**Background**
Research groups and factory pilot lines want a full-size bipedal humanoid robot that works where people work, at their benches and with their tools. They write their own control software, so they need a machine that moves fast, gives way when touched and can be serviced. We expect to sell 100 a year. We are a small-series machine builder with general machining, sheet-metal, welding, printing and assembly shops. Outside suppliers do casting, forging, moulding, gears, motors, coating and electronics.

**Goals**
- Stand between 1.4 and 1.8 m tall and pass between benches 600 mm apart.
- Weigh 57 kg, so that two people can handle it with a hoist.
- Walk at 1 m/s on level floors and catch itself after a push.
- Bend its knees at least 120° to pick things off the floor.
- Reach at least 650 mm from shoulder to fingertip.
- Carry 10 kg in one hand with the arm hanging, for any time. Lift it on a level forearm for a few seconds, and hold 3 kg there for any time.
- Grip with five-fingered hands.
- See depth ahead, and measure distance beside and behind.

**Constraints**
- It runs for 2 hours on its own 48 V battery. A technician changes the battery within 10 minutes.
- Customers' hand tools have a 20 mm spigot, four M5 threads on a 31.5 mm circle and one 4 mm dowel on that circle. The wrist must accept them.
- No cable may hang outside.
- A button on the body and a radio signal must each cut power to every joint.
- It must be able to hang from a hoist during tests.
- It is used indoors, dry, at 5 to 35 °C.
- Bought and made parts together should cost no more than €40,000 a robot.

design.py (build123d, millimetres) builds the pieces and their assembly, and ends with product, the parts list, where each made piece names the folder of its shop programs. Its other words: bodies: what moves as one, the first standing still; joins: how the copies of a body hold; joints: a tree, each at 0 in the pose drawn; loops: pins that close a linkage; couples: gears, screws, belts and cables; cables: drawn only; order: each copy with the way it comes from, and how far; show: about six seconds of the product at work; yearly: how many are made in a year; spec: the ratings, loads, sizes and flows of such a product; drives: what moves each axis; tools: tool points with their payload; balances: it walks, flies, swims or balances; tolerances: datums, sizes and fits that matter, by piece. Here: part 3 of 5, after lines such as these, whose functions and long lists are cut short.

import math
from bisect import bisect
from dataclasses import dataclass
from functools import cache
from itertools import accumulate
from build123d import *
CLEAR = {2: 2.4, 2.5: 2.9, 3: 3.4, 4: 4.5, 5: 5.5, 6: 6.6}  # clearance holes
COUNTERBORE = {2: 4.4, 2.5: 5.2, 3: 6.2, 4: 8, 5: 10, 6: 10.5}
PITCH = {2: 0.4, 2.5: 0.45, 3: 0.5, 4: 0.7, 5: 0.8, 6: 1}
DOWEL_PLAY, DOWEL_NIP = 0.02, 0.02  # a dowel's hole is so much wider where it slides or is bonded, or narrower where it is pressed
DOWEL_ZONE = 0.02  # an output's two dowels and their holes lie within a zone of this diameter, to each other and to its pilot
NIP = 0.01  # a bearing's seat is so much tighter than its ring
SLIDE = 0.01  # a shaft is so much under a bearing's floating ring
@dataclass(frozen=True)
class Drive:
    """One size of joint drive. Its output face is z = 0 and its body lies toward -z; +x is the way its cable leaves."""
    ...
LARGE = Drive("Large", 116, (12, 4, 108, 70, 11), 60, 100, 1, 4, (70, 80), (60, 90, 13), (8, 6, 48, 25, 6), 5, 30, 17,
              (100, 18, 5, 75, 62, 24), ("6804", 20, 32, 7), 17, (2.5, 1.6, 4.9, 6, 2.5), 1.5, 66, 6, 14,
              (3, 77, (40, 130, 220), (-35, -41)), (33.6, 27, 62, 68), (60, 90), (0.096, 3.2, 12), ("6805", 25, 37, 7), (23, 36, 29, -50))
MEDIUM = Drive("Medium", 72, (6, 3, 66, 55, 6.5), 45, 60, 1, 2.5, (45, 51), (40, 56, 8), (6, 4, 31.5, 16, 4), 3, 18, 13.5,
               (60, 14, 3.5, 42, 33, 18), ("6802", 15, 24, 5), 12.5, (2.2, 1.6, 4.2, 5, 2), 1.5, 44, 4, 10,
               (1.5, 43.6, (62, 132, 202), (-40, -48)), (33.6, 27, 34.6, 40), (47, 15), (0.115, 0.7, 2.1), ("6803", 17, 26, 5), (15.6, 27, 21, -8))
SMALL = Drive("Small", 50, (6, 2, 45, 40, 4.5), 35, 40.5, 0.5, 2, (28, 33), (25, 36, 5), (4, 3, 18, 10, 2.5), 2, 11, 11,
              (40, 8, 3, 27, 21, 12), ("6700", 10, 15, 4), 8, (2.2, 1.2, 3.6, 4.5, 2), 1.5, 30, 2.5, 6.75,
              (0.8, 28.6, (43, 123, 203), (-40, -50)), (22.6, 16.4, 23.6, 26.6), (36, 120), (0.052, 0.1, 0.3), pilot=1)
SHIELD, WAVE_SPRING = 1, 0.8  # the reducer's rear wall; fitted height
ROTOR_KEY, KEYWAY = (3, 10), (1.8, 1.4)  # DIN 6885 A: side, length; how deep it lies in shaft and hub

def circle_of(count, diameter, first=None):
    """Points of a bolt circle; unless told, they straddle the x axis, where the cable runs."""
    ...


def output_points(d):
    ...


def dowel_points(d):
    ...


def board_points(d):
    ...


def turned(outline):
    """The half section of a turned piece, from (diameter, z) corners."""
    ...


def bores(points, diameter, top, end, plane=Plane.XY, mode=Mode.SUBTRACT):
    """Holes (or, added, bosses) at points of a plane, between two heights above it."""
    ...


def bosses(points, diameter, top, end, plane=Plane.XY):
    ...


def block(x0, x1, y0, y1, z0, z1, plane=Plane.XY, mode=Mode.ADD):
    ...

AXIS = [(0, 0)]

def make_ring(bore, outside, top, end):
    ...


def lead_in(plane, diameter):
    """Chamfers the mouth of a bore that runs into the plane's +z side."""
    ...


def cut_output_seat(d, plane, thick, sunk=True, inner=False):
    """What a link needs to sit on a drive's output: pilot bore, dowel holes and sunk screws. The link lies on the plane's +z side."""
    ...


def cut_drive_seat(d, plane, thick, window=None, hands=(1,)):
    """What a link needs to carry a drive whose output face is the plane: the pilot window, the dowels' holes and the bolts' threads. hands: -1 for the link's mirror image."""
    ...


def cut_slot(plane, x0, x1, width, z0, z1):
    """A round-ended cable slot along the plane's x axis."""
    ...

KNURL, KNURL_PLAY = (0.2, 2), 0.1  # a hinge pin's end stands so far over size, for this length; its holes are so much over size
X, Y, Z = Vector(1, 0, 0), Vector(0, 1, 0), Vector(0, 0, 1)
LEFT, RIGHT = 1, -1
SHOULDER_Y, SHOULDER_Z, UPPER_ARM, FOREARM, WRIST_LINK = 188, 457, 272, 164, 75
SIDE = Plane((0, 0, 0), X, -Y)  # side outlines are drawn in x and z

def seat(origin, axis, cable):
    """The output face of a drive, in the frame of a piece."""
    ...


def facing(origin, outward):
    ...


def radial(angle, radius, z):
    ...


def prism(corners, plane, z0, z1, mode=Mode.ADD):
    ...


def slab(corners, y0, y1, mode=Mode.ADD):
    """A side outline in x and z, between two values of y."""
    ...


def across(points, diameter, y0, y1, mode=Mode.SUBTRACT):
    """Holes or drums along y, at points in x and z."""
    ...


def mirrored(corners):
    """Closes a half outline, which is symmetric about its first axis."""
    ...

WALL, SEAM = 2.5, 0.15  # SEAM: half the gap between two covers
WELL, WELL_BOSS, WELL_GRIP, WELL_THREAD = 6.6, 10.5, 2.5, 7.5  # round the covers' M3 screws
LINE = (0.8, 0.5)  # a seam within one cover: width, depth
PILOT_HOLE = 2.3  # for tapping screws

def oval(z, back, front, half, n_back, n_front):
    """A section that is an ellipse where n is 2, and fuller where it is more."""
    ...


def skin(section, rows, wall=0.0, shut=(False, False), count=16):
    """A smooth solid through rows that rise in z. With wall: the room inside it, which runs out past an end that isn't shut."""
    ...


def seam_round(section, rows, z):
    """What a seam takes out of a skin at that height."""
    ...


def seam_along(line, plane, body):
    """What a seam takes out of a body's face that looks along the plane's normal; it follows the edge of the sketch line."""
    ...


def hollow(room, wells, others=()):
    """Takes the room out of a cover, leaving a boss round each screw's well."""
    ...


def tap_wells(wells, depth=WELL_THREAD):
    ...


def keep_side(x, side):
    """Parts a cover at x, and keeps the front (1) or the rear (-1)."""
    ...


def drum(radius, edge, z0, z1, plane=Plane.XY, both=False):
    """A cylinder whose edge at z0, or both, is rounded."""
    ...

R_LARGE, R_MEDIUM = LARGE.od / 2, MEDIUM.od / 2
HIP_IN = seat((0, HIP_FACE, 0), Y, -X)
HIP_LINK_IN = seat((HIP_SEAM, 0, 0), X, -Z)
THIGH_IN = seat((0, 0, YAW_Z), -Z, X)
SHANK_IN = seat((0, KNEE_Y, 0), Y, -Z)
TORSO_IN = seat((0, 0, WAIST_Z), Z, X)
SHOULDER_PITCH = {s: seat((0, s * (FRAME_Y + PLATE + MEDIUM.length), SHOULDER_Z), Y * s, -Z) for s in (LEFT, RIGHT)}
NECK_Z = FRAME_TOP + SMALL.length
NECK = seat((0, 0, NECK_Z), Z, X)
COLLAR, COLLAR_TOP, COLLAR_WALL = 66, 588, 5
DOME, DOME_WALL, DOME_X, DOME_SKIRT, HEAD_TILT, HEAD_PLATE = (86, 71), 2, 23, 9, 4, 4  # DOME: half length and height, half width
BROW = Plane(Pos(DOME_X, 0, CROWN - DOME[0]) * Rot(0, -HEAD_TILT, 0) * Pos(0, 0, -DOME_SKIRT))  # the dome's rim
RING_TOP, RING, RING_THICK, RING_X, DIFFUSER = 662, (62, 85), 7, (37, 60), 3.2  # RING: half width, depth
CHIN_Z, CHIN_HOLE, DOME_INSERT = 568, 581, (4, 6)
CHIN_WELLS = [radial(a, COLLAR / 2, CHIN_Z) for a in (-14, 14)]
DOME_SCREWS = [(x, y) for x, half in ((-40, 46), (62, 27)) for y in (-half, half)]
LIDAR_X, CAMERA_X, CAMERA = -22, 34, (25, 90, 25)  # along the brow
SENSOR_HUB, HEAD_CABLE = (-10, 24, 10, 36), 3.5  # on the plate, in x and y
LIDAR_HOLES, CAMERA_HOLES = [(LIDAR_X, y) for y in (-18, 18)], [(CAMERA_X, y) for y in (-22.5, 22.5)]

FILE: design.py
def make_neck_cap():
    bore = COLLAR - 2 * COLLAR_WALL - 0.2
    with BuildPart() as cap:
        revolve(turned([(0, COLLAR_TOP + 2.5), (COLLAR - 1, COLLAR_TOP + 2.5), (COLLAR + 1, COLLAR_TOP + 1.5), (COLLAR + 1, COLLAR_TOP), (bore, COLLAR_TOP), (bore, COLLAR_TOP - 3),
                        (bore - 4, COLLAR_TOP - 3), (bore - 4, COLLAR_TOP), (0, COLLAR_TOP)]), Axis.Z)
        with BuildPart():  # two legs, which the tips of the chin's screws lock in the collar
            revolve(turned([(bore - 4, COLLAR_TOP), (bore, COLLAR_TOP), (bore, CHIN_Z - 4), (bore - 4, CHIN_Z - 4)]), Axis.Z)
            block(0, COLLAR, -11, 11, NECK_Z, COLLAR_TOP, mode=Mode.INTERSECT)
            block(0, COLLAR, -3.2, 3.2, NECK_Z, COLLAR_TOP - 3, mode=Mode.SUBTRACT)
            block(0, COLLAR, -SMALL.bore / 2, SMALL.bore / 2, CHIN_HOLE - SMALL.bore / 2, COLLAR_TOP - 3, mode=Mode.SUBTRACT)
        for plane in CHIN_WELLS:
            bores(AXIS, 3.2, 0, -COLLAR_WALL - 4, plane)
    return cap.part


def band(outer, inner, x0, x1, top=RING_TOP + 10, mode=Mode.ADD):
    """A U under the brow, between two depths below the face ring's outside."""
    with BuildSketch(Plane.YZ.offset(x0)) as face:
        with Locations((0, RING_TOP)):
            Ellipse(RING[0] - outer, RING[1] - outer)
            Ellipse(RING[0] - inner, RING[1] - inner, mode=Mode.SUBTRACT)
        with Locations((0, top)):
            Rectangle(200, 200, align=(Align.CENTER, Align.MIN), mode=Mode.SUBTRACT)
    extrude(face.sketch, x1 - x0, mode=mode)


def make_face_ring():
    mid = sum(RING_X) / 2
    with BuildPart() as ring:
        band(0, RING_THICK, 10, 76)
        slab([(14, RING_TOP), (RING_X[0] - 2, RING_TOP - 3, 14), (RING_X[0], 620, 200), (RING_X[0] + 1, 570), (RING_X[1], 570), (RING_X[1] - 2, RING_TOP - 1, 9), (72, RING_TOP + 3), (72, 680), (14, 680)], -70, 70, Mode.INTERSECT)
        block(-100, 100, -80, 80, 0, 40, BROW, Mode.SUBTRACT)
        prism([(28, -14), (RING_X[0] + 6, -14, 3), (RING_X[0] + 6, 14, 3), (28, 14)], Plane.XY, 561, 584.5)  # the chin's foot on the collar
        bores(AXIS, COLLAR, 555, 600)
        with BuildSketch(BROW):
            Ellipse(DOME[0] - DOME_WALL - 1, DOME[1] - DOME_WALL - 1)
        extrude(amount=HEAD_PLATE)
        band(RING_THICK - 4, RING_THICK + 0.5, mid - 2.5, mid + 2.5, RING_TOP + 12, Mode.SUBTRACT)  # the head cable's groove
        block(25, mid, -2, 2, CHIN_HOLE - 1.5, CHIN_HOLE + 6, mode=Mode.SUBTRACT)  # open like the groove, so that the cable is laid in with its plug on
        prism([(mid - 11, 0), (mid, 0), (mid, 13)], Plane.XY, CHIN_HOLE - 1.5, CHIN_HOLE + 6, Mode.SUBTRACT)
        for plane in CHIN_WELLS:
            bores(AXIS, CLEAR[3], -1, 4, plane)
            bores(AXIS, WELL, 4, 20, plane)
        bores(DOME_SCREWS + LIDAR_HOLES + CAMERA_HOLES, CLEAR[3], 0, HEAD_PLATE, BROW)
        bores([(LIDAR_X, 0), (CAMERA_X, 0)], 15, 0, HEAD_PLATE, BROW)  # their plugs pass
    return ring.part


def make_sensor_hub():
    with BuildPart() as hub:
        block(*SENSOR_HUB, HEAD_PLATE, HEAD_PLATE + 10)
    return hub.part


def make_light_strip():
    with BuildPart() as strip:
        band(RING_THICK, RING_THICK + 1, RING_X[0] + 3, RING_X[1] - 6, RING_TOP - 6)
    return strip.part


def make_diffuser():
    with BuildPart() as diffuser:
        band(RING_THICK, RING_THICK + DIFFUSER, RING_X[0] + 1, RING_X[1] - 1, RING_TOP - 3)
        band(RING_THICK - 1, RING_THICK + 1.3, RING_X[0], RING_X[1] - 5.5, mode=Mode.SUBTRACT)
    return diffuser.part


def spheroid(inset):
    with BuildSketch() as half:
        Ellipse(DOME[0] - inset, DOME[1] - inset)
        split(bisect_by=Plane.YZ)
    return (BROW.location * Pos(0, 0, DOME_SKIRT) * Rot(0, 90, 0)) * Solid.revolve(half.face(), 360, Axis.Y)


def make_head_dome():
    with BuildPart() as dome:
        add(spheroid(0))
        hollow(spheroid(DOME_WALL), [], [Solid.make_cylinder(4, 80, Plane(BROW.location * Pos(x, y, HEAD_PLATE))) for x, y in DOME_SCREWS])
        block(-100, 100, -80, 80, -100, 0, BROW, Mode.SUBTRACT)
        bores(DOME_SCREWS, DOME_INSERT[0] + 0.1, HEAD_PLATE, HEAD_PLATE + 8, BROW)
        block(-100, -54, -80, 80, 29, 31.5, BROW, Mode.SUBTRACT)  # vent across the back
    return dome.part


def make_dome_insert():
    return make_ring(3, DOME_INSERT[0], 0, -DOME_INSERT[1])


def make_laser_scanner():
    with BuildPart() as scanner:
        fins = [corner for k in range(3) for corner in ((56, -4 - 5 * k), (50, -4 - 5 * k), (50, -6 - 5 * k), (56, -6 - 5 * k))]
        revolve(turned([(0, 0), (56, 0), *fins, (56, -20), (50, -26), (38, -32), (20, -35.5), (0, -36)]), Axis.Z)
        bores([(0, y) for _, y in LIDAR_HOLES], 3, 0, -7)
    return scanner.part


def make_depth_camera():
    with BuildPart() as camera:
        prism(mirrored([(CAMERA[1] / 2, CAMERA[2] / 2, 12), (-CAMERA[1] / 2, CAMERA[2] / 2, 12)]), Plane((0, 0, -CAMERA[2] / 2), Y, X), -CAMERA[0] / 2, CAMERA[0] / 2)
        bores([(y, -CAMERA[2] / 2) for y in (-30, -10, 20, 32)], 9, CAMERA[0] / 2, CAMERA[0] / 2 - 1, Plane.YZ)  # lenses
        bores([(0, y) for _, y in CAMERA_HOLES], 3, 0, -7)
    return camera.part


# ---------------------------------------------------------------- shoulder; the origin is where its three axes meet
ARM_FACE, ARM_HUB, ARM_PLATE, ARM_STRAP = SHOULDER_PITCH[LEFT].origin.Y - SHOULDER_Y, 8, 6, 18
ROLL_X, ARM_SEAM, ARM_DRUM, ARM_NOTCH, TWIST_Z = 14, -10, 44, -40, -143
SHOULDER_PLATE, SHOULDER_FLARE = 7.5, 23
ARM_BACK = ROLL_X - MEDIUM.length - SHOULDER_PLATE
SHOULDER_IN = seat((0, ARM_FACE, 0), Y, -X)
SHOULDER_ROLL = seat((ROLL_X, 0, 0), X, -Y)
ARM_LINK_IN = seat((ROLL_X, 0, 0), X, -Z)
ARM_TWIST = seat((0, 0, TWIST_Z), -Z, X)
ARM_LINK_Z = TWIST_Z + MEDIUM.length + ARM_PLATE / 2
SHOULDER_WELLS = [facing((ARM_BACK, y, z), -X) for y, z in circle_of(2, 54, 62)]
ARM_WELLS = {end: [radial(s * angle, R_MEDIUM, ARM_LINK_Z) for s in (1, -1)] for end, angle in ((1, 60), (-1, 122))}
ARM_TIES = [radial(s * 130, 37.5, -52) for s in (1, -1)]  # below the notch, the rear shell is screwed to two ears of the front shell
ARM_EAR = [(-22, 30), (-20, 32), (-9.5, 37.5), (-9.5, 40), (-3, 40), (-9, 34), (-18, 28)]
ARM_ROWS = ((TWIST_Z + 0.4, -40, 40, 40, 2, 2), (-95, -41.5, 40, 40.5, 2, 2), (-50, -44, 41.5, 41.5, 2.1, 2.3), (0, -44, 45, 43, 2.2, 2.7), (16, -44, 44.5, 40.5, 2.3, 2.8),
            (29, -43, 42, 32.8, 2.5, 2.9), (38, -41, 36, 22, 2.7, 2.9), (42.6, -38, 28, 11, 2.8, 2.9), (43.8, -35, 20, 4.5, 2.8, 2.9))


def make_shoulder_bracket():
    inner = ARM_FACE + ARM_HUB
    with BuildPart() as bracket:
        across(AXIS, 43, ARM_FACE, inner, Mode.ADD)
        prism([(0, ARM_FACE), (-32, ARM_FACE), (-32, inner, 6.5), (ARM_BACK, inner + 6), (ARM_BACK, -20), (ARM_BACK + SHOULDER_PLATE, -20), (ARM_BACK + SHOULDER_PLATE, -39), (-19, -39), (-19, inner), (0, inner)],
              Plane.XY, -ARM_STRAP, ARM_STRAP)
        bosses(AXIS, MEDIUM.od, ARM_BACK, ARM_BACK + SHOULDER_PLATE, Plane.YZ)
        prism(mirrored([(-20, SHOULDER_FLARE), (-36, SHOULDER_FLARE), (-44, ARM_STRAP)]), Plane.YZ, ARM_BACK, ARM_BACK + SHOULDER_PLATE)
        cut_output_seat(MEDIUM, SHOULDER_IN, ARM_HUB)
        cut_drive_seat(MEDIUM, SHOULDER_ROLL, SHOULDER_PLATE)
        cut_slot(SHOULDER_IN, 0, 39, 6, 0, -39 - ARM_FACE)
        cut_slot(SHOULDER_ROLL, 0, 44, 6, 4 - MEDIUM.length, -MEDIUM.length - SHOULDER_PLATE)
        tap_wells(SHOULDER_WELLS, SHOULDER_PLATE)
    return bracket.part


def make_shoulder_drum():
    with BuildPart() as cover:
        add(drum(ARM_DRUM, 13, ARM_BACK - 4, ARM_SEAM - 1, Plane.YZ))
        hollow(drum(ARM_DRUM - WALL, 10.5, ARM_BACK - 1.5, 0, Plane.YZ), SHOULDER_WELLS)
        block(ARM_BACK - 0.5, 0, -ARM_DRUM - 1, -26, -SHOULDER_FLARE - 0.5, SHOULDER_FLARE + 0.5, mode=Mode.SUBTRACT)  # the bracket's way in
    return cover.part

def make_arm_link():
    top = ARM_LINK_Z + ARM_PLATE / 2
    with BuildPart() as link:
        bosses(AXIS, 48, ROLL_X, ROLL_X + ARM_HUB, Plane.YZ)
        prism([(-22, 0), (22, 0), (23, top, 3.2), (27, top), (27, top - 3), (-27, top - 3), (-27, top), (-23, top, 3.2)], Plane.YZ, ROLL_X, ROLL_X + ARM_HUB)
        prism([(-20, -21), (20, -21), (21, top), (-21, top)], Plane.YZ, ROLL_X + ARM_HUB, ROLL_X + ARM_HUB + 3)  # the pitch torque bends the leg here
        bosses(AXIS, MEDIUM.od, top, top - ARM_PLATE)
        cut_output_seat(MEDIUM, ARM_LINK_IN, ARM_HUB)
        cut_drive_seat(MEDIUM, ARM_TWIST, ARM_PLATE)
        cut_slot(ARM_LINK_IN, 0, -top - 1, 6, 0, R_MEDIUM - ROLL_X + 1)
        tap_wells(ARM_WELLS[1] + ARM_WELLS[-1])
    return link.part


@cache
def arm_shell():
    with BuildPart() as shell:
        add(skin(oval, ARM_ROWS, count=20))
        hollow(skin(oval, ARM_ROWS, 2, (False, True), 20), ARM_WELLS[1] + ARM_WELLS[-1] + ARM_TIES)
    return shell.part


def make_arm_front_shell():
    with BuildPart() as shell:
        add(arm_shell())
        keep_side(ARM_SEAM, 1)
        bores(AXIS, MEDIUM.od + 2, ARM_SEAM, ROLL_X, Plane.YZ)
        for s, tie in zip((1, -1), ARM_TIES):
            prism([(x, s * y) for x, y in ARM_EAR], Plane.XY, tie.origin.Z - 4, tie.origin.Z + 4)
            block(-4, 4, -3.3, 3.3, -4.5, 0, Plane(tie.origin, Z, tie.z_dir))
            bores(AXIS, PILOT_HOLE, 0, -8, tie)
    return shell.part


def make_arm_rear_shell():
    with BuildPart() as shell:
        add(arm_shell())
        keep_side(ARM_SEAM, -1)
        block(-100, 100, -100, 100, ARM_NOTCH, 100, mode=Mode.SUBTRACT)
        bores(AXIS, 2 * ARM_DRUM + 2, -100, 100, Plane.YZ)
    return shell.part


# ---------------------------------------------------------------- elbow
ELBOW_Y, ELBOW_DRUM, ELBOW_HALF, ELBOW_HUB, ELBOW_TILT, ELBOW_PLATE, ELBOW_EAR = 30, 40.5, 38, 13, 17, 9, 17
ELBOW_GROOVE = (50, 6, 4.5)  # for the cable: end, width, depth under the drive; its floor keeps ring and strap whole
ELBOW_IN = seat((0, 0, TWIST_Z), -Z, X)
ELBOW = {s: seat((0, -s * ELBOW_Y, -UPPER_ARM), -Y * s, (-math.sin(math.radians(ELBOW_TILT)), 0, math.cos(math.radians(ELBOW_TILT)))) for s in (LEFT, RIGHT)}
ELBOW_WELLS = {end: [radial(angle, R_MEDIUM - 1, TWIST_Z - ELBOW_HUB / 2 - 0.5) for angle in angles] for end, angles in ((1, (68, 0, -68)), (-1, (122, 180, -122)))}
ELBOW_SEAMS, CROOK = (-22, -44), [(60, -152), (41, -152), (6, -209, 30), (4, -255), (60, -255)]  # round the elbow's drum; the flat in the crook of the arm
CAP_WELLS = [facing(Vector(x, y, -MEDIUM.length - ARM_PLATE / 2), (x, y, 0)) for x, y in circle_of(2, MEDIUM.od, 60)]  # in the drive's frame
ELBOW_ROWS = ((-250, -36, 6, 37.5, 4, 4), (-226, -35, 5, 37.5, 3.8, 3.6), (-205, -37, 11, 38, 3.3, 3), (-182, -39, 24, 39, 2.6, 2.4), (-160, -40, 37, 40, 2.1, 2.1), (TWIST_Z - 0.4, -40, 40, 40, 2, 2))


def make_elbow_bracket(side):
    back, under = side * (MEDIUM.length - ELBOW_Y), TWIST_Z - ELBOW_HUB
    rear, wells = -MEDIUM.length - ELBOW_PLATE, [Plane(ELBOW[side].location * well.location) for well in CAP_WELLS]
    with BuildPart() as bracket:
        bosses(AXIS, MEDIUM.od - 2, TWIST_Z, under)
        slab([(-13, under), (13, under), (13, -168, 30), (-2, -208, 40), (-2, -250), (-26, -250), (-26, -205, 40), (-13, -168, 30)], *sorted((side * 21, side * 32)))
        prism(mirrored([(39.5, 7), (35.5, ELBOW_EAR, 2), (24, ELBOW_EAR)]), ELBOW[side], rear, 5 - MEDIUM.length)  # spreads the strap's load to two of the drive's bolts
        across([(0, -UPPER_ARM)], MEDIUM.od + 0.6, side * 20, back)
        bosses(AXIS, MEDIUM.od, -MEDIUM.length, rear, ELBOW[side])
        cut_output_seat(MEDIUM, ELBOW_IN, ELBOW_HUB, sunk=False)
        cut_drive_seat(MEDIUM, ELBOW[side], ELBOW_PLATE)
        cut_slot(ELBOW[side], 0, *ELBOW_GROOVE[:2], 5 - MEDIUM.length, -MEDIUM.length - ELBOW_GROOVE[2])
        tap_wells(ELBOW_WELLS[1] + ELBOW_WELLS[-1] + wells)
    return bracket.part


def make_elbow_cap():
    """In the frame of the elbow drive."""
    end = -ELBOW_Y - ELBOW_HALF
    with BuildPart() as cap:
        add(drum(ELBOW_DRUM, 3, end, -0.8))
        hollow(drum(ELBOW_DRUM - 2, 1, end + 2, 0), CAP_WELLS)
        for z in ELBOW_SEAMS:
            add(make_ring(2 * (ELBOW_DRUM - LINE[1]), 2 * ELBOW_DRUM + 2, z + LINE[0] / 2, z - LINE[0] / 2), mode=Mode.SUBTRACT)
        block(20, 45, -ELBOW_EAR - 0.5, ELBOW_EAR + 0.5, end + 2, 0, mode=Mode.SUBTRACT)  # the bracket's way in
    return cap.part


def elbow_shell(end):
    with BuildPart() as crook:
        slab(CROOK, -50, 50)
    with BuildPart() as shell:
        add(skin(oval, ELBOW_ROWS))
        add(crook.part, mode=Mode.SUBTRACT)
        hollow(skin(oval, ELBOW_ROWS, 2), ELBOW_WELLS[end], [Pos(-2.2, 0, 0) * crook.part])
        across([(0, -UPPER_ARM)], 2 * ELBOW_DRUM + 0.8, -50, 50)
        keep_side(ARM_SEAM, end)
    return shell.part


def make_elbow_front_shell():
    return elbow_shell(1)


def make_elbow_rear_shell():
    return elbow_shell(-1)


# ---------------------------------------------------------------- forearm; the origin is on the elbow axis
FOREARM_D, FOREARM_TOP, FOREARM_SEAM, FOREARM_PLATE, FOREARM_CORE, FOREARM_STRAP, FOREARM_FILLET = 74, -22, -109, (-41.5, -56), 28, 21, 3
FOREARM_IN = seat((0, -ELBOW_Y, 0), -Y, -Z)
FOREARM_Z = FOREARM_PLATE[1] - SMALL.length
FOREARM_TWIST = seat((0, 0, FOREARM_Z), -Z, -Y)
FOREARM_WELLS = [radial(a, FOREARM_CORE, sum(FOREARM_PLATE) / 2) for a in (15, 165)]
WRIST_FACE, WRIST_DRUM, WRIST_LUG, WRIST_FLOOR, FORK_TOP, LUG_THICK = 24, 29, 22, 6.5, -133, 6
WRIST_SLOT, STRIP_THICK = (17, 41, 8), 1.5  # cable slots: from, to, width
WRIST_BEARING, AXLE_PILOT, AXLE_GRIP, AXLE_BOSS = ("6801", 12, 21, 5), 1.5, 7, 12.5
TWIST_BEARING, SKIRT_TOP = ("6710", 50, 62, 6), -61  # it runs on the twist drive's motor housing, and takes the hand's moment off the roller bearing
WRIST_CAP_SCREWS, FORK_TAPER = circle_of(2, 29, 0), (16, -119)  # the base narrows to this half width, from this height
FORK_IN = seat((0, 0, FOREARM_Z), -Z, X)
FORK_OUT = seat((0, -WRIST_FACE, -FOREARM), -Y, Z)
FAR_LUG = WRIST_FACE + 2.5
AXLE_LONG = FAR_LUG + LUG_THICK - WRIST_FACE + AXLE_PILOT
WRIST_AXLE = [(CLEAR[4], 0), (WRIST_BEARING[1] - SLIDE - 0.6, 0), (WRIST_BEARING[1] - SLIDE, 0.3), (WRIST_BEARING[1] - SLIDE, AXLE_LONG - 0.3), (WRIST_BEARING[1] - SLIDE - 0.6, AXLE_LONG), (CLEAR[4], AXLE_LONG)]
WRIST_PITCH = {s: seat((0, -s * WRIST_FACE, 0), -Y * s, -Z) for s in (LEFT, RIGHT)}
WRIST_BEND = seat((WRIST_FACE, 0, -WRIST_LINK), X, Z)
HAND_IN = seat((WRIST_FACE, 0, 0), X, -Z)
FLANGE, FLANGE_D, HAND_SCREWS, HAND_PILOT = (-30, -38), 52, circle_of(4, 31.5), 20
HAND_DOWEL = (4, 12, circle_of(1, 31.5, 180))


def make_forearm_bracket():
    thick, (top, under) = ELBOW_HALF - ELBOW_Y, FOREARM_PLATE
    with BuildPart() as bracket:
        across(AXIS, 2 * ELBOW_DRUM, -ELBOW_HALF, -ELBOW_Y, Mode.ADD)
        block(-FOREARM_STRAP, FOREARM_STRAP, -ELBOW_HALF, -ELBOW_Y, 0, under)
        prism([(-ELBOW_Y - 1, top + 4), (-ELBOW_Y, top + 4), (-ELBOW_Y, top, FOREARM_FILLET), (4 - ELBOW_Y, top), (4 - ELBOW_Y, top - 1), (-ELBOW_Y - 1, top - 1)], Plane.YZ, -FOREARM_STRAP, FOREARM_STRAP)
        prism([(s * x, y) for s in (1, -1) for x, y in ((FOREARM_STRAP, -ELBOW_Y), (FOREARM_STRAP, -24), circle_of(1, 2 * FOREARM_CORE - 0.02, -20)[0])[::s]], Plane.XY, under, top)
        bosses(AXIS, 2 * FOREARM_CORE, top, under)
        cut_output_seat(MEDIUM, FOREARM_IN, MEDIUM.out[4])
        bores(AXIS, 42, MEDIUM.out[4], thick, FOREARM_IN)
        cut_drive_seat(SMALL, FOREARM_TWIST, top - under)
        cut_slot(FOREARM_IN, 0, 23.5, 4, 0, 3)
        cut_slot(FOREARM_TWIST, 0, ELBOW_Y - 0.7, 7, -SMALL.length, -SMALL.length - 33)
        tap_wells(FOREARM_WELLS)
    return bracket.part


def make_forearm_sleeve(side):
    d, bore, groove = FOREARM_D, FOREARM_D - 2 * WALL, -97
    with BuildPart() as sleeve:
        revolve(turned([(0, FOREARM_TOP), (d, FOREARM_TOP), (d, groove + 0.8), (d - 1.6, groove), (d, groove - 0.8), (d, FOREARM_SEAM + 0.8), (d - 1.6, FOREARM_SEAM), (0, FOREARM_SEAM)]), Axis.Z)
        hollow(Solid.make_cylinder(bore / 2, 100, Plane((0, 0, FOREARM_SEAM - 1))), FOREARM_WELLS)
        across(AXIS, 2 * ELBOW_DRUM + 1.4, -40, 40)
        slab([(side * 18, -25), (side * 45, -57), (side * 45, 0), (side * 18, 0)], -40, 40, Mode.SUBTRACT)  # the crook of the arm
        block(-FOREARM_STRAP - 0.4, FOREARM_STRAP + 0.4, -40, -22, FOREARM_PLATE[1] - 0.4, 0, mode=Mode.SUBTRACT)
    return sleeve.part


def make_wrist_fork():
    _, _, outside, wide = TWIST_BEARING
    outer = FAR_LUG + LUG_THICK
    with BuildPart() as fork:
        bosses(AXIS, FOREARM_D - 2 * WALL - 2, SKIRT_TOP, FOREARM_SEAM - 0.5)
        bores(AXIS, outside - 3, SKIRT_TOP, FOREARM_Z)
        bores(AXIS, outside - NIP, SKIRT_TOP, SKIRT_TOP - wide)
        lead_in(facing((0, 0, SKIRT_TOP), -Z), outside - NIP)
        bosses(AXIS, FOREARM_D - 2, FOREARM_SEAM - 0.5, FORK_TOP)
        for y0, y1 in ((-WRIST_FACE - LUG_THICK, -WRIST_FACE), (FAR_LUG, outer)):
            across([(0, -FOREARM)], 2 * WRIST_LUG, y0, y1, Mode.ADD)
            block(-FORK_TAPER[0] + 1, FORK_TAPER[0] - 1, y0, y1, FORK_TOP, -FOREARM)
        for s in (1, -1):
            slab([(s * FORK_TAPER[0], FORK_TOP), (s * FOREARM_D / 2, FORK_TAPER[1]), (s * FOREARM_D / 2, FORK_TOP)], -40, 40, Mode.SUBTRACT)
        prism([(-25, -WRIST_FACE, 16), (25, -WRIST_FACE, 16), (25, FAR_LUG, 18), (-25, FAR_LUG, 18)], Plane.XY, FOREARM_Z - 5, FORK_TOP, Mode.SUBTRACT)
        cut_output_seat(SMALL, FORK_IN, 5)
        cut_output_seat(SMALL, FORK_OUT, SMALL.out[4], inner=True)
        bores(AXIS, 25, SMALL.out[4], LUG_THICK, FORK_OUT)
        cut_slot(FORK_OUT, 0, WRIST_SLOT[1], WRIST_SLOT[2], 0, 12)
        across([(0, -FOREARM)], WRIST_BEARING[2] - 2.5, FAR_LUG, outer)
        across([(0, -FOREARM)], WRIST_BEARING[2] - NIP, outer - WRIST_BEARING[3], outer)
        lead_in(facing((0, outer, -FOREARM), -Y), WRIST_BEARING[2] - NIP)
        across([(x, z - FOREARM) for x, z in WRIST_CAP_SCREWS], 2, FAR_LUG, outer)
    return fork.part


def make_wrist_block(side):
    half = WRIST_FACE - SMALL.proud
    back = SMALL.length + WRIST_FLOOR - WRIST_FACE
    with BuildPart() as block_:
        across(AXIS, 2 * WRIST_DRUM, -half, back, Mode.ADD)
        bosses([(0, -WRIST_LINK)], 2 * WRIST_DRUM, -back, half, Plane.YZ)
        block(-back, half, -half, back, 0, -WRIST_LINK)
        for plane in (WRIST_PITCH[LEFT], WRIST_BEND):
            bores(AXIS, SMALL.od + 0.5, 0, -SMALL.length, plane)
            cut_drive_seat(SMALL, plane, WRIST_FLOOR, window=3.5, hands=(side,))
            cut_slot(plane, *WRIST_SLOT, -SMALL.length, -SMALL.length - WRIST_FLOOR)
            cut_slot(plane, 33, *WRIST_SLOT[1:], 4 - WRIST_FACE, -SMALL.length)
        across(AXIS, AXLE_BOSS, back - WRIST_FLOOR, back, Mode.ADD)  # the axle's screw has the floor's whole thickness
        across(AXIS, WRIST_BEARING[1], back - AXLE_PILOT, back)
        across(AXIS, 4, 0, back)
        if side == RIGHT:
            mirror(about=Plane.XZ, mode=Mode.REPLACE)
    return block_.part


def make_wrist_axle():
    """It slides through the bearing into its seat on the block, and one screw clamps it there."""
    with BuildPart() as axle:
        revolve(turned(WRIST_AXLE), Axis.Z)
        bores(AXIS, COUNTERBORE[4], AXLE_GRIP, AXLE_LONG)
    return axle.part


def make_wrist_strip():
    """Closes a cable slot."""
    with BuildPart() as strip:
        with BuildSketch():
            with Locations((sum(WRIST_SLOT[:2]) / 2, 0)):
                SlotCenterToCenter(WRIST_SLOT[1] - WRIST_SLOT[0], WRIST_SLOT[2] - 0.1)
        extrude(amount=STRIP_THICK)
    return strip.part


def make_wrist_cap():
    with BuildPart() as cap:
        revolve(turned([(0, 3.5), (30, 3.5), (36, 1.5), (36, 0), (20, 0), (20, 2), (0, 2)]), Axis.Z)
        bores(WRIST_CAP_SCREWS, CLEAR[2], 0, 3.5)
        bores(WRIST_CAP_SCREWS, COUNTERBORE[2], 1.5, 3.5)
    return cap.part


def make_hand_bracket():
    outer = WRIST_FACE + LUG_THICK
    with BuildPart() as bracket:
        bosses(AXIS, 2 * WRIST_FACE, WRIST_FACE, outer, Plane.YZ)
        prism([(-20, 0), (20, 0), (12, FLANGE[0]), (12, FLANGE[1]), (-12, FLANGE[1]), (-12, FLANGE[0])], Plane.YZ, WRIST_FACE, outer)
        block(0, WRIST_FACE, -12, 12, *FLANGE)
        bosses(AXIS, FLANGE_D, *FLANGE)
        cut_output_seat(SMALL, HAND_IN, SMALL.out[4])
        bores(AXIS, 25, SMALL.out[4], LUG_THICK, HAND_IN)
        cut_slot(HAND_IN, 0, 12, 6, 0, 3)
        cut_slot(Plane.XY, 0, WRIST_FACE, 6, FLANGE[1], -12)
        bores(AXIS, HAND_PILOT, *FLANGE)
        bores(HAND_DOWEL[2], HAND_DOWEL[0] + DOWEL_PLAY, *FLANGE)
        bores(HAND_SCREWS, CLEAR[5], *FLANGE)
        bores(HAND_SCREWS, COUNTERBORE[5] - 1, FLANGE[0], FLANGE[1] + 3)
    return bracket.part


# ---------------------------------------------------------------- hand; the origin is on the wrist's last axis, a left palm looks to -y
PALM_ROWS = ((-158, -40.5, 40.5, 14, 7, 7), (-135, -40.5, 40.5, 17, 5, 5), (-108, -40, 40, 19, 4.5, 4.5), (-92, -36, 36, 20, 3.6, 3.6), (-80, -26.5, 26.5, 22.5, 2.4, 2.4),
             (-68, -24.5, 24.5, 24.5, 2, 2), (-52, -26, 26, 26, 2, 2), (FLANGE[1], -26, 26, 26, 2, 2))
PALM_END, PALM_BACK, PALM_LID, PALM_SEAMS, THUMB_SEAMS = PALM_ROWS[0][0], 10.5, -88, (-47, -56, -149), (-45, -54)
THENAR, TIP_SEAMS = ((43, -108), 27), {"tip": -21, "thumb": -14}  # the seam round the ball of the thumb: centre, radius
KNUCKLE, FINGER_PITCH, FINGER_HALF, FINGER_SLIT, FINGER_HUB = (-3, -168), 19.5, 7.2, 4.2, 5.5  # KNUCKLE: y, z
FINGER_X = [FINGER_PITCH * k for k in (1.5, 0.5, -0.5, -1.5)]
PHALANX, FINGERTIP, THUMB_TIP, CURL = 38, 46, 38, 70
PAD, PAD_SEATS = (14, 7.5, 1.5), {"root": (-6.5, -21), "tip": (-4, -31), "thumb": (-4, -24)}  # rubber: length, width, thickness; y and z of its seats
LEVER, TIP_LEVER, ANCHOR, LINK_THICK = 8, 6.5, (-5.5, 6.5), 2
LEVER_PIN = (LEVER * math.cos(math.radians(CURL / 2)), LEVER * math.sin(math.radians(CURL / 2)))
TIP_PIN = (TIP_LEVER * math.cos(math.radians(42)), TIP_LEVER * math.sin(math.radians(42)))
LINK_LONG = round(math.dist(ANCHOR, (TIP_PIN[0], TIP_PIN[1] - PHALANX)), 1)
KNUCKLE_PIN, LEVER_D, RUN, ROOM = 2.5, 2, 0.2, 0.4  # RUN: play of a pin in a printed eye; ROOM: round a bought part in a printed pocket
ACTUATOR, ACTUATOR_PIN = (6, 3, 13, 13, 61), (11, 21)  # half width, then y and z from the knuckle; the cross pin that takes its thrust
THUMB_AXIS, THUMB_MOTOR, THUMB_FLEX = (29, -8, -97), (12, 28), (20, -70)  # THUMB_FLEX: out and down from the swing axis
THUMB_LUG, THUMB_PIVOT, MOTOR_DROP = (4.5, -38, -44), (3, 20), 7.5  # the swing's lower bearing: lug's radius, top and end; pin
THUMB_ROWS = ((THUMB_FLEX[1] + 10, 13, 35.5, 10.6, 5, 5), (-35, 13, 37, 12, 3.5, 3.5), (-8, 13, 36, 11.5, 3.5, 3.5), (4, 13, 31, 9.5, 3.5, 3), (8.5, 13, 24, 7.5, 3.5, 2.6))
THUMB_CLEAR, SPLAY, THUMB_BACK = 13, 35, 15  # the thumb swings so far from its axis, round the palm's edge, and leans out; fully open, its tip stands back
THUMB_SPLAY = Pos(THUMB_CLEAR, 0, 0) * Rot(0, -SPLAY, 0) * Pos(-THUMB_CLEAR, 0, 0)
THUMB_HUB, THUMB_SHAFT, THUMB_ARM = (7, 8, 6), (3, 1), (0.5, 8)  # steel hub: length between centres, width, height; D shaft: diameter, its flat from the axis; the arm's lower and upper face
MOTOR_EAR, MOTOR_SCREWS = (-14, 1, -1, -15), [(-10.5, z) for z in (-4.5, -11.5)]  # the swing motor's ear: its edge, half its thickness, top and end
THUMB_JOINT, THUMB_LEAN = THUMB_SPLAY * Pos(THUMB_FLEX[0], 0, THUMB_FLEX[1]) * Rot(0, 0, -90), Rot(THUMB_BACK, 0, 0)
LID_SCREWS = [(x, -140) for x in (-FINGER_PITCH, FINGER_PITCH)]
CONVERTER, THUMB_LEAD, CORE = (13, 5, -50, -80), 4.5, 1  # THUMB_LEAD: width of its tunnel in the thumb; CORE: of a servo's lead


def make_palm(side):
    ky, kz = KNUCKLE
    with BuildPart() as palm:
        add(skin(oval, PALM_ROWS))
        add([seam_round(oval, PALM_ROWS, z) for z in PALM_SEAMS], mode=Mode.SUBTRACT)
        with BuildSketch(mode=Mode.PRIVATE) as ball:
            with Locations(THENAR[0]):
                Circle(THENAR[1])
        add(seam_along(ball.sketch, SIDE.offset(10), skin(oval, PALM_ROWS)), mode=Mode.SUBTRACT)
        block(-50, 50, PALM_BACK, 40, PALM_END, PALM_LID, mode=Mode.SUBTRACT)
        bosses(AXIS, HAND_PILOT - 0.2, FLANGE[1], FLANGE[1] + 2)
        for k in range(-2, 3):  # the knuckles' lugs
            x0, x1 = max(k * FINGER_PITCH - 2.3, -40), min(k * FINGER_PITCH + 2.3, 40)
            prism([(ky - 8.5, PALM_END + 3), (ky + 7, PALM_END + 3), (ky + 6, kz - 5.5, 5), (ky - 8.5, kz - 5.5, 7)], Plane.YZ, x0, x1)
        for x in FINGER_X:
            block(x - ACTUATOR[0] - ROOM, x + ACTUATOR[0] + ROOM, ky + ACTUATOR[1], 30, kz + ACTUATOR[3] - ROOM, kz + ACTUATOR[4] + ROOM, mode=Mode.SUBTRACT)
            block(x - 2.5, x + 2.5, ky + ACTUATOR[1], 30, PALM_END, kz + ACTUATOR[3], mode=Mode.SUBTRACT)
        block(-32, 32, ky + ACTUATOR[1] + 2, 30, kz + ACTUATOR[4], PALM_LID - 5, mode=Mode.SUBTRACT)  # room for the leads
        block(-CONVERTER[0] - ROOM, CONVERTER[0] + ROOM, -CONVERTER[1], CONVERTER[1] + 2 * ROOM, CONVERTER[2] + 1, PALM_LID - 5, mode=Mode.SUBTRACT)
        block(-CONVERTER[0] - ROOM, CONVERTER[0] + ROOM, -CONVERTER[1], 30, PALM_LID, PALM_LID - 37, mode=Mode.SUBTRACT)
        bores(AXIS, 13, FLANGE[1] + 2, CONVERTER[2])
        tx, ty, tz = THUMB_AXIS
        block(tx - 9, 50, -30, ty + 8.5, tz, tz + 20, mode=Mode.SUBTRACT)
        half, (edge, ear_half, _, ear_end) = THUMB_MOTOR[0] / 2 + ROOM, MOTOR_EAR
        bores([(tx, ty)], 2 * half, tz, tz - THUMB_MOTOR[1] - MOTOR_DROP - ROOM)
        block(tx - half, tx + half, ty, 30, PALM_LID, tz - THUMB_MOTOR[1] - MOTOR_DROP - ROOM, mode=Mode.SUBTRACT)
        block(tx + edge - ROOM, tx, ty - ear_half, 30, tz, tz + ear_end - MOTOR_DROP - ROOM, mode=Mode.SUBTRACT)  # the ear's seat
        across([(tx + x, tz + z) for x, z in MOTOR_SCREWS], PILOT_HOLE, ty, ty - 9)
        block(tx - half, tx + half, ty, PALM_BACK - 3, PALM_LID, PALM_LID + 6, mode=Mode.SUBTRACT)  # the thumb's lead crosses over its arm
        block(tx - THUMB_LUG[0] - 0.4, 50, -30, ty + THUMB_LUG[0] + 0.4, tz + THUMB_LUG[1] + 0.3, tz + THUMB_LUG[2] - 0.2, mode=Mode.SUBTRACT)
        bores([(tx, ty)], THUMB_PIVOT[0] + KNURL_PLAY, tz, PALM_END)
        bores([KNUCKLE], KNUCKLE_PIN + KNURL_PLAY, -50, 50, Plane.YZ)
        bores([(ky + y, kz + z) for y, z in (ANCHOR, ACTUATOR_PIN)], LEVER_D + KNURL_PLAY, -50, 50, Plane.YZ)
        bores(HAND_SCREWS, 6, FLANGE[1], FLANGE[1] - 10)
        bores(HAND_DOWEL[2], HAND_DOWEL[0], FLANGE[1], FLANGE[1] - HAND_DOWEL[1] / 2)
        across(LID_SCREWS, PILOT_HOLE, PALM_BACK, PALM_BACK - 9)
        if side == RIGHT:
            mirror(about=Plane.XZ, mode=Mode.REPLACE)
    return palm.part


def make_hand_back():
    with BuildPart() as lid:
        add(skin(oval, PALM_ROWS))
        block(-50, 50, PALM_BACK, 40, PALM_END - 1, PALM_LID - 2 * SEAM, mode=Mode.INTERSECT)
        for x in FINGER_X:  # pads on the actuators
            block(x - 4, x + 4, KNUCKLE[0] + ACTUATOR[2], PALM_BACK + 1, KNUCKLE[1] + ACTUATOR[3] + 4, KNUCKLE[1] + ACTUATOR[4] - 4)
        across(LID_SCREWS, CLEAR[3], PALM_BACK, 30)
        across(LID_SCREWS, 6, PALM_BACK + 2, 30)
    return lid.part


def make_insert():
    return make_ring(5, 6, 0, -8)


def make_hand_converter():
    with BuildPart() as module_:
        block(-CONVERTER[0], CONVERTER[0], -CONVERTER[1], CONVERTER[1], *CONVERTER[2:])
    return module_.part


def pad_seat(kind):
    y, z = PAD_SEATS[kind]
    return Plane((0, y, z), Z, -Y)


def cut_pad_seat(plane):
    reach = (PAD[0] - PAD[1]) / 2
    cut_slot(plane, -reach, reach, PAD[1] + ROOM, 0, 5)


def make_finger_pad():
    with BuildPart() as pad:
        with BuildSketch():
            SlotOverall(*PAD[:2])
        extrude(amount=PAD[2])
    return pad.part


def knuckle_end():
    """The forked root of a finger or thumb, with its lever and the eyes for both pins."""
    bosses(AXIS, 2 * FINGER_HUB, -FINGER_HALF, FINGER_HALF, Plane.YZ)
    prism([(0, 0), (-1, 4.5), (LEVER_PIN[0] + 1, LEVER_PIN[1] + 4, 2.5), (LEVER_PIN[0] + 4, LEVER_PIN[1] - 1, 2.5), (5, -9), (0, -9)], Plane.YZ, -FINGER_HALF, FINGER_HALF)
    block(-FINGER_SLIT, FINGER_SLIT, -12, 12, -10, 12, mode=Mode.SUBTRACT)
    bores(AXIS, KNUCKLE_PIN + RUN, -10, 10, Plane.YZ)
    bores([LEVER_PIN], LEVER_D + KNURL_PLAY, -10, 10, Plane.YZ)


def make_finger_root():
    with BuildPart() as root:
        prism(mirrored([(FINGER_HALF, FINGER_HUB - 0.1, 2), (-FINGER_HALF, FINGER_HUB - 0.1, 2)]), Plane.XY, -PHALANX, 0)
        bosses([(0, -PHALANX)], 2 * FINGER_HUB, -FINGER_HALF, FINGER_HALF, Plane.YZ)
        prism(mirrored([(6, 7.5, 3), (-6, 7.5, 3)]), Plane.XY, 10 - PHALANX, -11)
        cut_pad_seat(pad_seat("root"))
        knuckle_end()
        block(-FINGER_SLIT, FINGER_SLIT, -12, 12, -PHALANX - 8, 9.8 - PHALANX, mode=Mode.SUBTRACT)
        prism([(-9, -9), (3.5, -9), (6.6, -29), (-3, -29), (-5, -20), (-9, -14)], Plane.YZ, -1.4, 1.4, Mode.SUBTRACT)  # the link's tunnel
        bores([(0, -PHALANX)], KNUCKLE_PIN + KNURL_PLAY, -10, 10, Plane.YZ)
    return root.part


def tip_rows(long, start, half):
    return ((-long, -1.2, 1.2, 1, 2, 2), (1.2 - long, -3.4, 3.4, 2.8, 2, 2), (5 - long, -5, 5, 4.4, 2.2, 2.2), (-long / 2, -half + 0.4, half - 0.4, 5.6, 2.6, 2.6), (start, -half, half, 5.6, 3.5, 3.5))


def make_fingertip():
    half = FINGER_SLIT - 0.3
    with BuildPart() as tip:
        add(skin(oval, rows := tip_rows(FINGERTIP, -6.5, 6.6), count=12))
        add(seam_round(oval, rows, TIP_SEAMS["tip"]), mode=Mode.SUBTRACT)
        bosses(AXIS, 2 * FINGER_HUB - 1, -half, half, Plane.YZ)
        prism([(-4.5, -8), (-4.5, 0), (TIP_PIN[0] + 0.5, TIP_PIN[1] + 3.6, 2), (TIP_PIN[0] + 3.4, TIP_PIN[1], 2), (4.5, -8)], Plane.YZ, -half, half)
        block(-1.25, 1.25, -10, 10, -4, 10, mode=Mode.SUBTRACT)
        cut_pad_seat(pad_seat("tip"))
        bores(AXIS, KNUCKLE_PIN + RUN, -10, 10, Plane.YZ)
        bores([TIP_PIN], LEVER_D + KNURL_PLAY, -10, 10, Plane.YZ)
    return tip.part


def make_thumb_tip():
    with BuildPart() as tip:
        add(THUMB_LEAN * skin(oval, rows := tip_rows(THUMB_TIP, -7, 8), count=12))
        add(THUMB_LEAN * seam_round(oval, rows, TIP_SEAMS["thumb"]), mode=Mode.SUBTRACT)
        block(-FINGER_HALF + 1.5, FINGER_HALF - 1.5, -4, 4, -12, 0, Plane(THUMB_LEAN))
        cut_pad_seat(Plane(THUMB_LEAN * pad_seat("thumb").location))
        knuckle_end()
    return tip.part


def make_finger_link():
    with BuildPart() as link:
        with BuildSketch():
            with Locations((LINK_LONG / 2, 0)):
                SlotCenterToCenter(LINK_LONG, 3)
            with Locations((0, 0), (LINK_LONG, 0)):
                Circle(2.4)
                Circle(LEVER_D / 2 + 0.1, mode=Mode.SUBTRACT)
        extrude(amount=LINK_THICK)
    return link.part


def make_thumb_base():
    joint = Plane(THUMB_JOINT)
    pins = Plane(THUMB_JOINT * Plane.YZ.location)
    with BuildPart() as base:
        add(THUMB_SPLAY * skin(oval, THUMB_ROWS, count=12))
        add([THUMB_SPLAY * seam_round(oval, THUMB_ROWS, z) for z in THUMB_SEAMS], mode=Mode.SUBTRACT)
        prism([(-7, -7, 6.5), (18, -7), (18, 7), (-7, 7, 6.5)], Plane.XY, *THUMB_ARM)
        r, top, end = THUMB_LUG
        prism(mirrored([(THUMB_CLEAR + 1, r), (-r, r, r - 0.5)]), Plane.XY, end, top)
        reach = THUMB_CLEAR + 3 - end * math.tan(math.radians(SPLAY))
        slab([(THUMB_CLEAR, THUMB_ARM[0] + 1), (THUMB_CLEAR + 3, THUMB_ARM[0] + 1), (reach, end), (THUMB_CLEAR, end)], -r, r)  # the web
        bores(AXIS, THUMB_PIVOT[0] + RUN, top, end)
        for s in (1, -1):
            prism([(-6, 12), (12, 12), (6, -5.5, 5), (-6, -5.5, 5)], pins, *sorted((s * (FINGER_HALF + 0.3), s * 10)))
        block(-ACTUATOR[0] - ROOM, ACTUATOR[0] + ROOM, ACTUATOR[1], ACTUATOR[2] + 2 * ROOM, 0, ACTUATOR[4] + ROOM, joint, Mode.SUBTRACT)
        slab([(0, THUMB_ARM[1]), (17, THUMB_ARM[1], 4), (27, -2), (33, 2.5), (25, THUMB_ARM[1] + 4, 6), (0, THUMB_ARM[1] + 4)], -THUMB_LEAD / 2, THUMB_LEAD / 2, Mode.SUBTRACT)  # the lead's way out, over the arm
        bores(AXIS, KNUCKLE_PIN + KNURL_PLAY, -12, 12, pins)
        bores([ACTUATOR_PIN], LEVER_D + KNURL_PLAY, -12, 12, pins)
        cut_slot(Plane.XY, 0, THUMB_HUB[0], THUMB_HUB[1] + ROOM, 0, THUMB_ARM[0] + THUMB_HUB[2])
        bores(AXIS, THUMB_SHAFT[0] + 2 * ROOM, 0, THUMB_ARM[1])
    return base.part


def make_thumb_hub(broached=True):
    """Bonded into the thumb's arm; its D hole is broached from a drilled one, and slides onto the swing motor's shaft."""
    (long, wide, high), (shaft, flat) = THUMB_HUB, THUMB_SHAFT
    with BuildPart() as hub:
        with BuildSketch():
            with Locations((long / 2, 0)):
                SlotCenterToCenter(long, wide)
        extrude(amount=high)
        if broached:
            with BuildSketch():
                Circle((shaft + DOWEL_PLAY) / 2)
                with Locations((flat + DOWEL_PLAY / 2, 0)):
                    Rectangle(shaft, shaft, align=(Align.MIN, Align.CENTER), mode=Mode.SUBTRACT)
            extrude(amount=high, mode=Mode.SUBTRACT)
        else:  # the largest drill that the D has room for
            bores([((flat - shaft / 2) / 2, 0)], shaft / 2 + flat - 0.1, 0, high)
    return hub.part


def make_finger_actuator_case():
    half, y0, y1, z0, z1 = ACTUATOR
    with BuildPart() as case:
        prism([(-half, y0, 1), (half, y0, 1), (half, y1, 1), (-half, y1, 1)], Plane.XY, z0, z1)
        bores([(0, LEVER - 0.5)], 4.1, z0, z0 + 24)
        bores([ACTUATOR_PIN], LEVER_D + 0.05, -half, half, Plane.YZ)
    return case.part


def make_finger_actuator_rod():
    """Its head has a cross slot for the lever's pin, which lies on z = 0."""
    half = FINGER_SLIT - ROOM
    with BuildPart() as rod:
        bosses([(0, LEVER - 0.5)], 4, 3, 28)
        prism([(3.8, -2.6, 1), (10.6, -2.6, 1), (10.6, 3, 1), (3.8, 3, 1)], Plane.YZ, -half, half)
        cut_slot(Plane.YZ, LEVER_PIN[0] - 0.2, LEVER + 0.2, LEVER_D + 0.05, -half, half)
    return rod.part


def make_thumb_motor_case():
    edge, half, top, end = MOTOR_EAR
    with BuildPart() as case:
        bosses(AXIS, THUMB_MOTOR[0], 0, -THUMB_MOTOR[1])
        slab([(0, top), (edge, top, 2), (edge, end, 2), (0, end)], -half, half)
        across(MOTOR_SCREWS, CLEAR[3], -half, half)
        bores(AXIS, THUMB_SHAFT[0] + 0.05, 0, -8)
    return case.part


def make_thumb_motor_shaft():
    with BuildPart() as shaft:
        bosses(AXIS, THUMB_SHAFT[0], -8, 7)
        block(THUMB_SHAFT[1], 2, -2, 2, THUMB_ARM[0], 7, mode=Mode.SUBTRACT)
    return shaft.part


# ---------------------------------------------------------------- bill of pieces, and where each copy goes
PIECES, PLACES, BODIES, FRAME = {}, {}, {}, {}
JOINTS, JOINS, COUPLES, LOOPS, DRIVES, ORDER, CABLES = [], [], [], [], [], [], []
STEPS = [ORDER]
# Screws and rod nuts that join metal to metal are set with medium threadlocker. None goes near plastic, which it would crack: the screws of covers, cups, fans, boards and pack are bought with a dry nylon patch (DIN 267-28), M3 at 0.4 N m.
# The drives' bolts are grade 12.9: M4 at 4.4 N m (6.5 kN), M3 at 1.9 N m, M2 at 0.5 N m.
# "glue" is retaining compound or epoxy on motors, gears, encoder rings, dowels, cells, inserts and soles. Under caps, strips, sleeves, pads and modules it is tape, so they come off again
SCREW_NAMES = {"ISO4762": "Cap screw M", "ISO7045": "Pan screw M", "ISO7380": "Button screw M", "TAPPING": "Tapping screw "}


def made(name, material, finish):
    PIECES[name] = {"folder": name.lower().replace(" ", "_"), "material": material, "finish": finish}


def bought(name, sold_as, material, finish, grams, **more):
    PIECES[name] = {"bought": sold_as, "material": material, "finish": finish, "grams": grams, **more}


def tapped(points, m, top, end):
    return [{"male": False, "d": m, "pitch": PITCH[m], "from": [x, y, top], "to": [x, y, end]} for x, y in points]


def spot(place, point=(0, 0, 0)):
    return list((place * Pos(point)).position)


def way(place, direction):
    return list((place * Pos(direction)).position - place.position)


def copy(piece, link, place):
    PLACES.setdefault(piece, []).append(place)
    BODIES.setdefault(link, []).append(name := f"{piece}-{len(PLACES[piece])}")
    return name


def step(copies, place, direction, travel):
    STEPS[-1].append({"put": list(copies), "from": way(place, direction), "travel": travel})
    return copies


def put(piece, link, place, direction=Z, travel=60):
    """Places one copy, which comes from that direction of its own frame."""
    return step([copy(piece, link, place)], place, direction, travel)[0]


def screws(standard, m, length, link, places, well=1):
    name = f"{SCREW_NAMES[standard]}{m}x{length}"
    PIECES[name] = {"bought": f"{standard} {'' if standard == 'TAPPING' else 'M'}{m}x{length}", "finish": "blackened steel"}
    names = [copy(name, link, place) for place in places]
    if all(math.dist(way(place, Z), way(places[0], Z)) < 1e-6 for place in places):
        return step(names, places[0], Z, length + well)
    return [step([name], place, Z, length + well)[0] for name, place in zip(names, places)]


def begin():
    """What follows is built aside, until bring()."""
    STEPS.append([])


def bring(group, place, direction, travel):
    steps = STEPS.pop()
    STEPS[-1].append({"group": group, "steps": steps})
    step(["@" + group], place, direction, travel)


def hinge(name, on, moves, place, axis, limits=None, posed=0, **more):
    """A hinge at the origin of place; limits count from the robot standing straight."""
    JOINTS.append({"name": name, "type": "hinge", "on": on, "moves": moves, "at": spot(place), "axis": way(place, axis), **more})
    if limits:
        JOINTS[-1]["range"] = [limit - posed for limit in limits]

@dataclass(frozen=True)
class Gearing:
    name: str
    size: Drive
    ratio: int  # cycloid and strain wave both turn their output the other way
    rated: float
    peak: float
    speed: float


# One cycloid stage of n lobes in n + 1 ring pins gives n : 1 round a hollow shaft; the wrists have strain waves. The reducers pass 80 to 90%.
STRONG = Gearing("Knee", LARGE, -36, 100, 380, 690)
QUICK = Gearing("Hip", LARGE, -15, 43, 160, 690)
SHOULDER = Gearing("Shoulder", MEDIUM, -45, 28, 84, 460)
LIMB = Gearing("Limb", MEDIUM, -28, 17, 52, 570)
WRIST = Gearing("Wrist", SMALL, -100, 8, 24, 460)
ALLOY, BLACK = "aluminium 7075-T6", "#141416 anodised aluminium"

# Motors, reducer sets, crossed roller bearings, seals and encoder rings are makers' lines, built to these sizes for the order
for d, stator, rotor, outer, inner in ((LARGE, 560, 170, 165, 135), (MEDIUM, 170, 48, 38, 34), (SMALL, 48, 12, 10, 10)):
    for part in ("bearing housing", "motor housing", "rear cover", "output shaft"):
        made(f"{d.name} {part}", ALLOY, BLACK)
    made(f"{d.name} rotor hub", ALLOY, "aluminium")
    made(f"{d.name} driver board", "FR4", "green plastic")
    motor = f"frameless torque motor {d.motor[0]} x {d.motor[1]}, bore {d.motor[4]}, 48 V, {d.winding[1]} N m at {d.amps[0]} A, {d.winding[2]} N m peak at {d.amps[1]} A, with thermistor, tinned leads, key and two board posts"
    bought(f"{d.name} stator", motor, "laminated silicon steel, potted copper", "copper", stator, threads=tapped(board_points(d), d.board[4], d.board_face, d.stack_end))
    bought(f"{d.name} rotor", motor, "steel ring with neodymium magnets", "nickel", rotor)
    roller = "crossed roller bearing {} x {} x {}".format(*d.roller)
    bought(f"{d.name} roller bearing outer ring", roller, "bearing steel", "ground steel", outer)
    bought(f"{d.name} roller bearing inner ring", roller, "bearing steel", "ground steel", inner)
    for ring in ("outer", "inner"):
        PIECES[f"{d.name} rotor bearing {ring} ring"] = {"bought": f"BEARING {d.ball[0]}", "material": "bearing steel", "finish": "ground steel"}
    bought(f"{d.name} wave spring", f"wave spring washer for a {d.ball[1]} shaft, free height {2 * WAVE_SPRING}, {2 * d.ball[1]} N at {WAVE_SPRING}", "spring steel", "steel", round(d.ball[1] / 50, 1))
    bought(f"{d.name} lip seal", "shaft seal {} x {} x {}".format(*d.seal, d.lip - 0.4), "rubber NBR", "black rubber", round(d.od / 25, 1))
    bought(f"{d.name} rotor encoder ring", f"magnetic encoder ring {d.tracks[3]}, multipole, on a steel cup", "bonded neodymium on steel", "dark grey plastic", round(d.od ** 2 / 900, 1))
    bought(f"{d.name} output encoder ring", f"magnetic encoder ring {d.tracks[0]}, absolute, two nonius tracks", "bonded ferrite on steel", "dark grey plastic", round(d.od / 25, 1))
for d, grams in ((LARGE, 11), (MEDIUM, 4)):
    bought(f"{d.name} thermal pad", f"soft gap pad, 6 W/m K, die-cut to {d.motor[0] - 2 * d.board[3] - 0.5} x {d.window - 2}", "filled silicone", "grey rubber", grams)
bought("Small thermal pad", "putty gap pad, 6 W/m K, 0.5 thick, die-cut to an arc", "filled silicone", "grey rubber", 0.3)
for g, ring, output, cam in ((STRONG, 400, 345, 115), (QUICK, 400, 345, 115), (SHOULDER, 150, 105, 52), (LIMB, 150, 105, 52), (WRIST, 75, 22, 30)):
    d = g.size
    reducer = f"{'strain wave' if d is SMALL else 'cycloidal'} reducer set {d.od} mm, {-g.ratio}:1, hollow, with a sealed rear wall, two dowels placed within {DOWEL_ZONE}"
    if d.eccentric:
        reducer += f", its keyed eccentric shaft in a {d.nose_ball[0]} in the carrier"
        for race, share in (("outer", 0.7), ("inner", 0.3)):
            bought(f"{g.name} reducer bearing {race} ring", reducer, "bearing steel", "ground steel", round(share * (22 if d is LARGE else 8), 1))
    bought(f"{g.name} reducer ring", reducer, "nitrided steel", "blackened steel", ring)
    bought(f"{g.name} reducer output", reducer, "hardened steel", "steel", output, threads=tapped(output_points(d), d.out[1], d.split, d.web))
    bought(f"{g.name} reducer input", reducer, "hardened steel", "steel", cam)
bought("Rotor key", "parallel key DIN 6885 A {0} x {0} x {1}".format(*ROTOR_KEY), "steel C45", "steel", 0.7)
FLIP = Rot(0, 180, 0)

OUTPUT_SEATS = {LARGE: (("Hip bracket", HIP_IN), ("Hip link", HIP_LINK_IN), ("Thigh hub", THIGH_IN), ("Knee drive plate", SHANK_IN), ("Torso deck", TORSO_IN)),
                MEDIUM: (("Ankle crank", Plane.XY), ("Shoulder bracket", SHOULDER_IN), ("Arm link", ARM_LINK_IN), ("Left elbow bracket", ELBOW_IN), ("Right elbow bracket", ELBOW_IN), ("Forearm bracket", FOREARM_IN)),
                SMALL: (("Neck collar", NECK), ("Wrist fork", FORK_IN), ("Wrist fork", FORK_OUT), ("Hand bracket", HAND_IN))}
TOLERANCES = {}
for d, seats in OUTPUT_SEATS.items():  # the holes for each reducer's two dowels
    for name, plane in ((f"{d.name} output shaft", Plane.XY.offset(d.roller_top)), *seats):
        TOLERANCES.setdefault(name, {"features": []})["features"] += [{"at": spot(plane.location, (x, y, 1)), "d": d.dowel + DOWEL_PLAY, "position": DOWEL_ZONE} for x, y in dowel_points(d)]
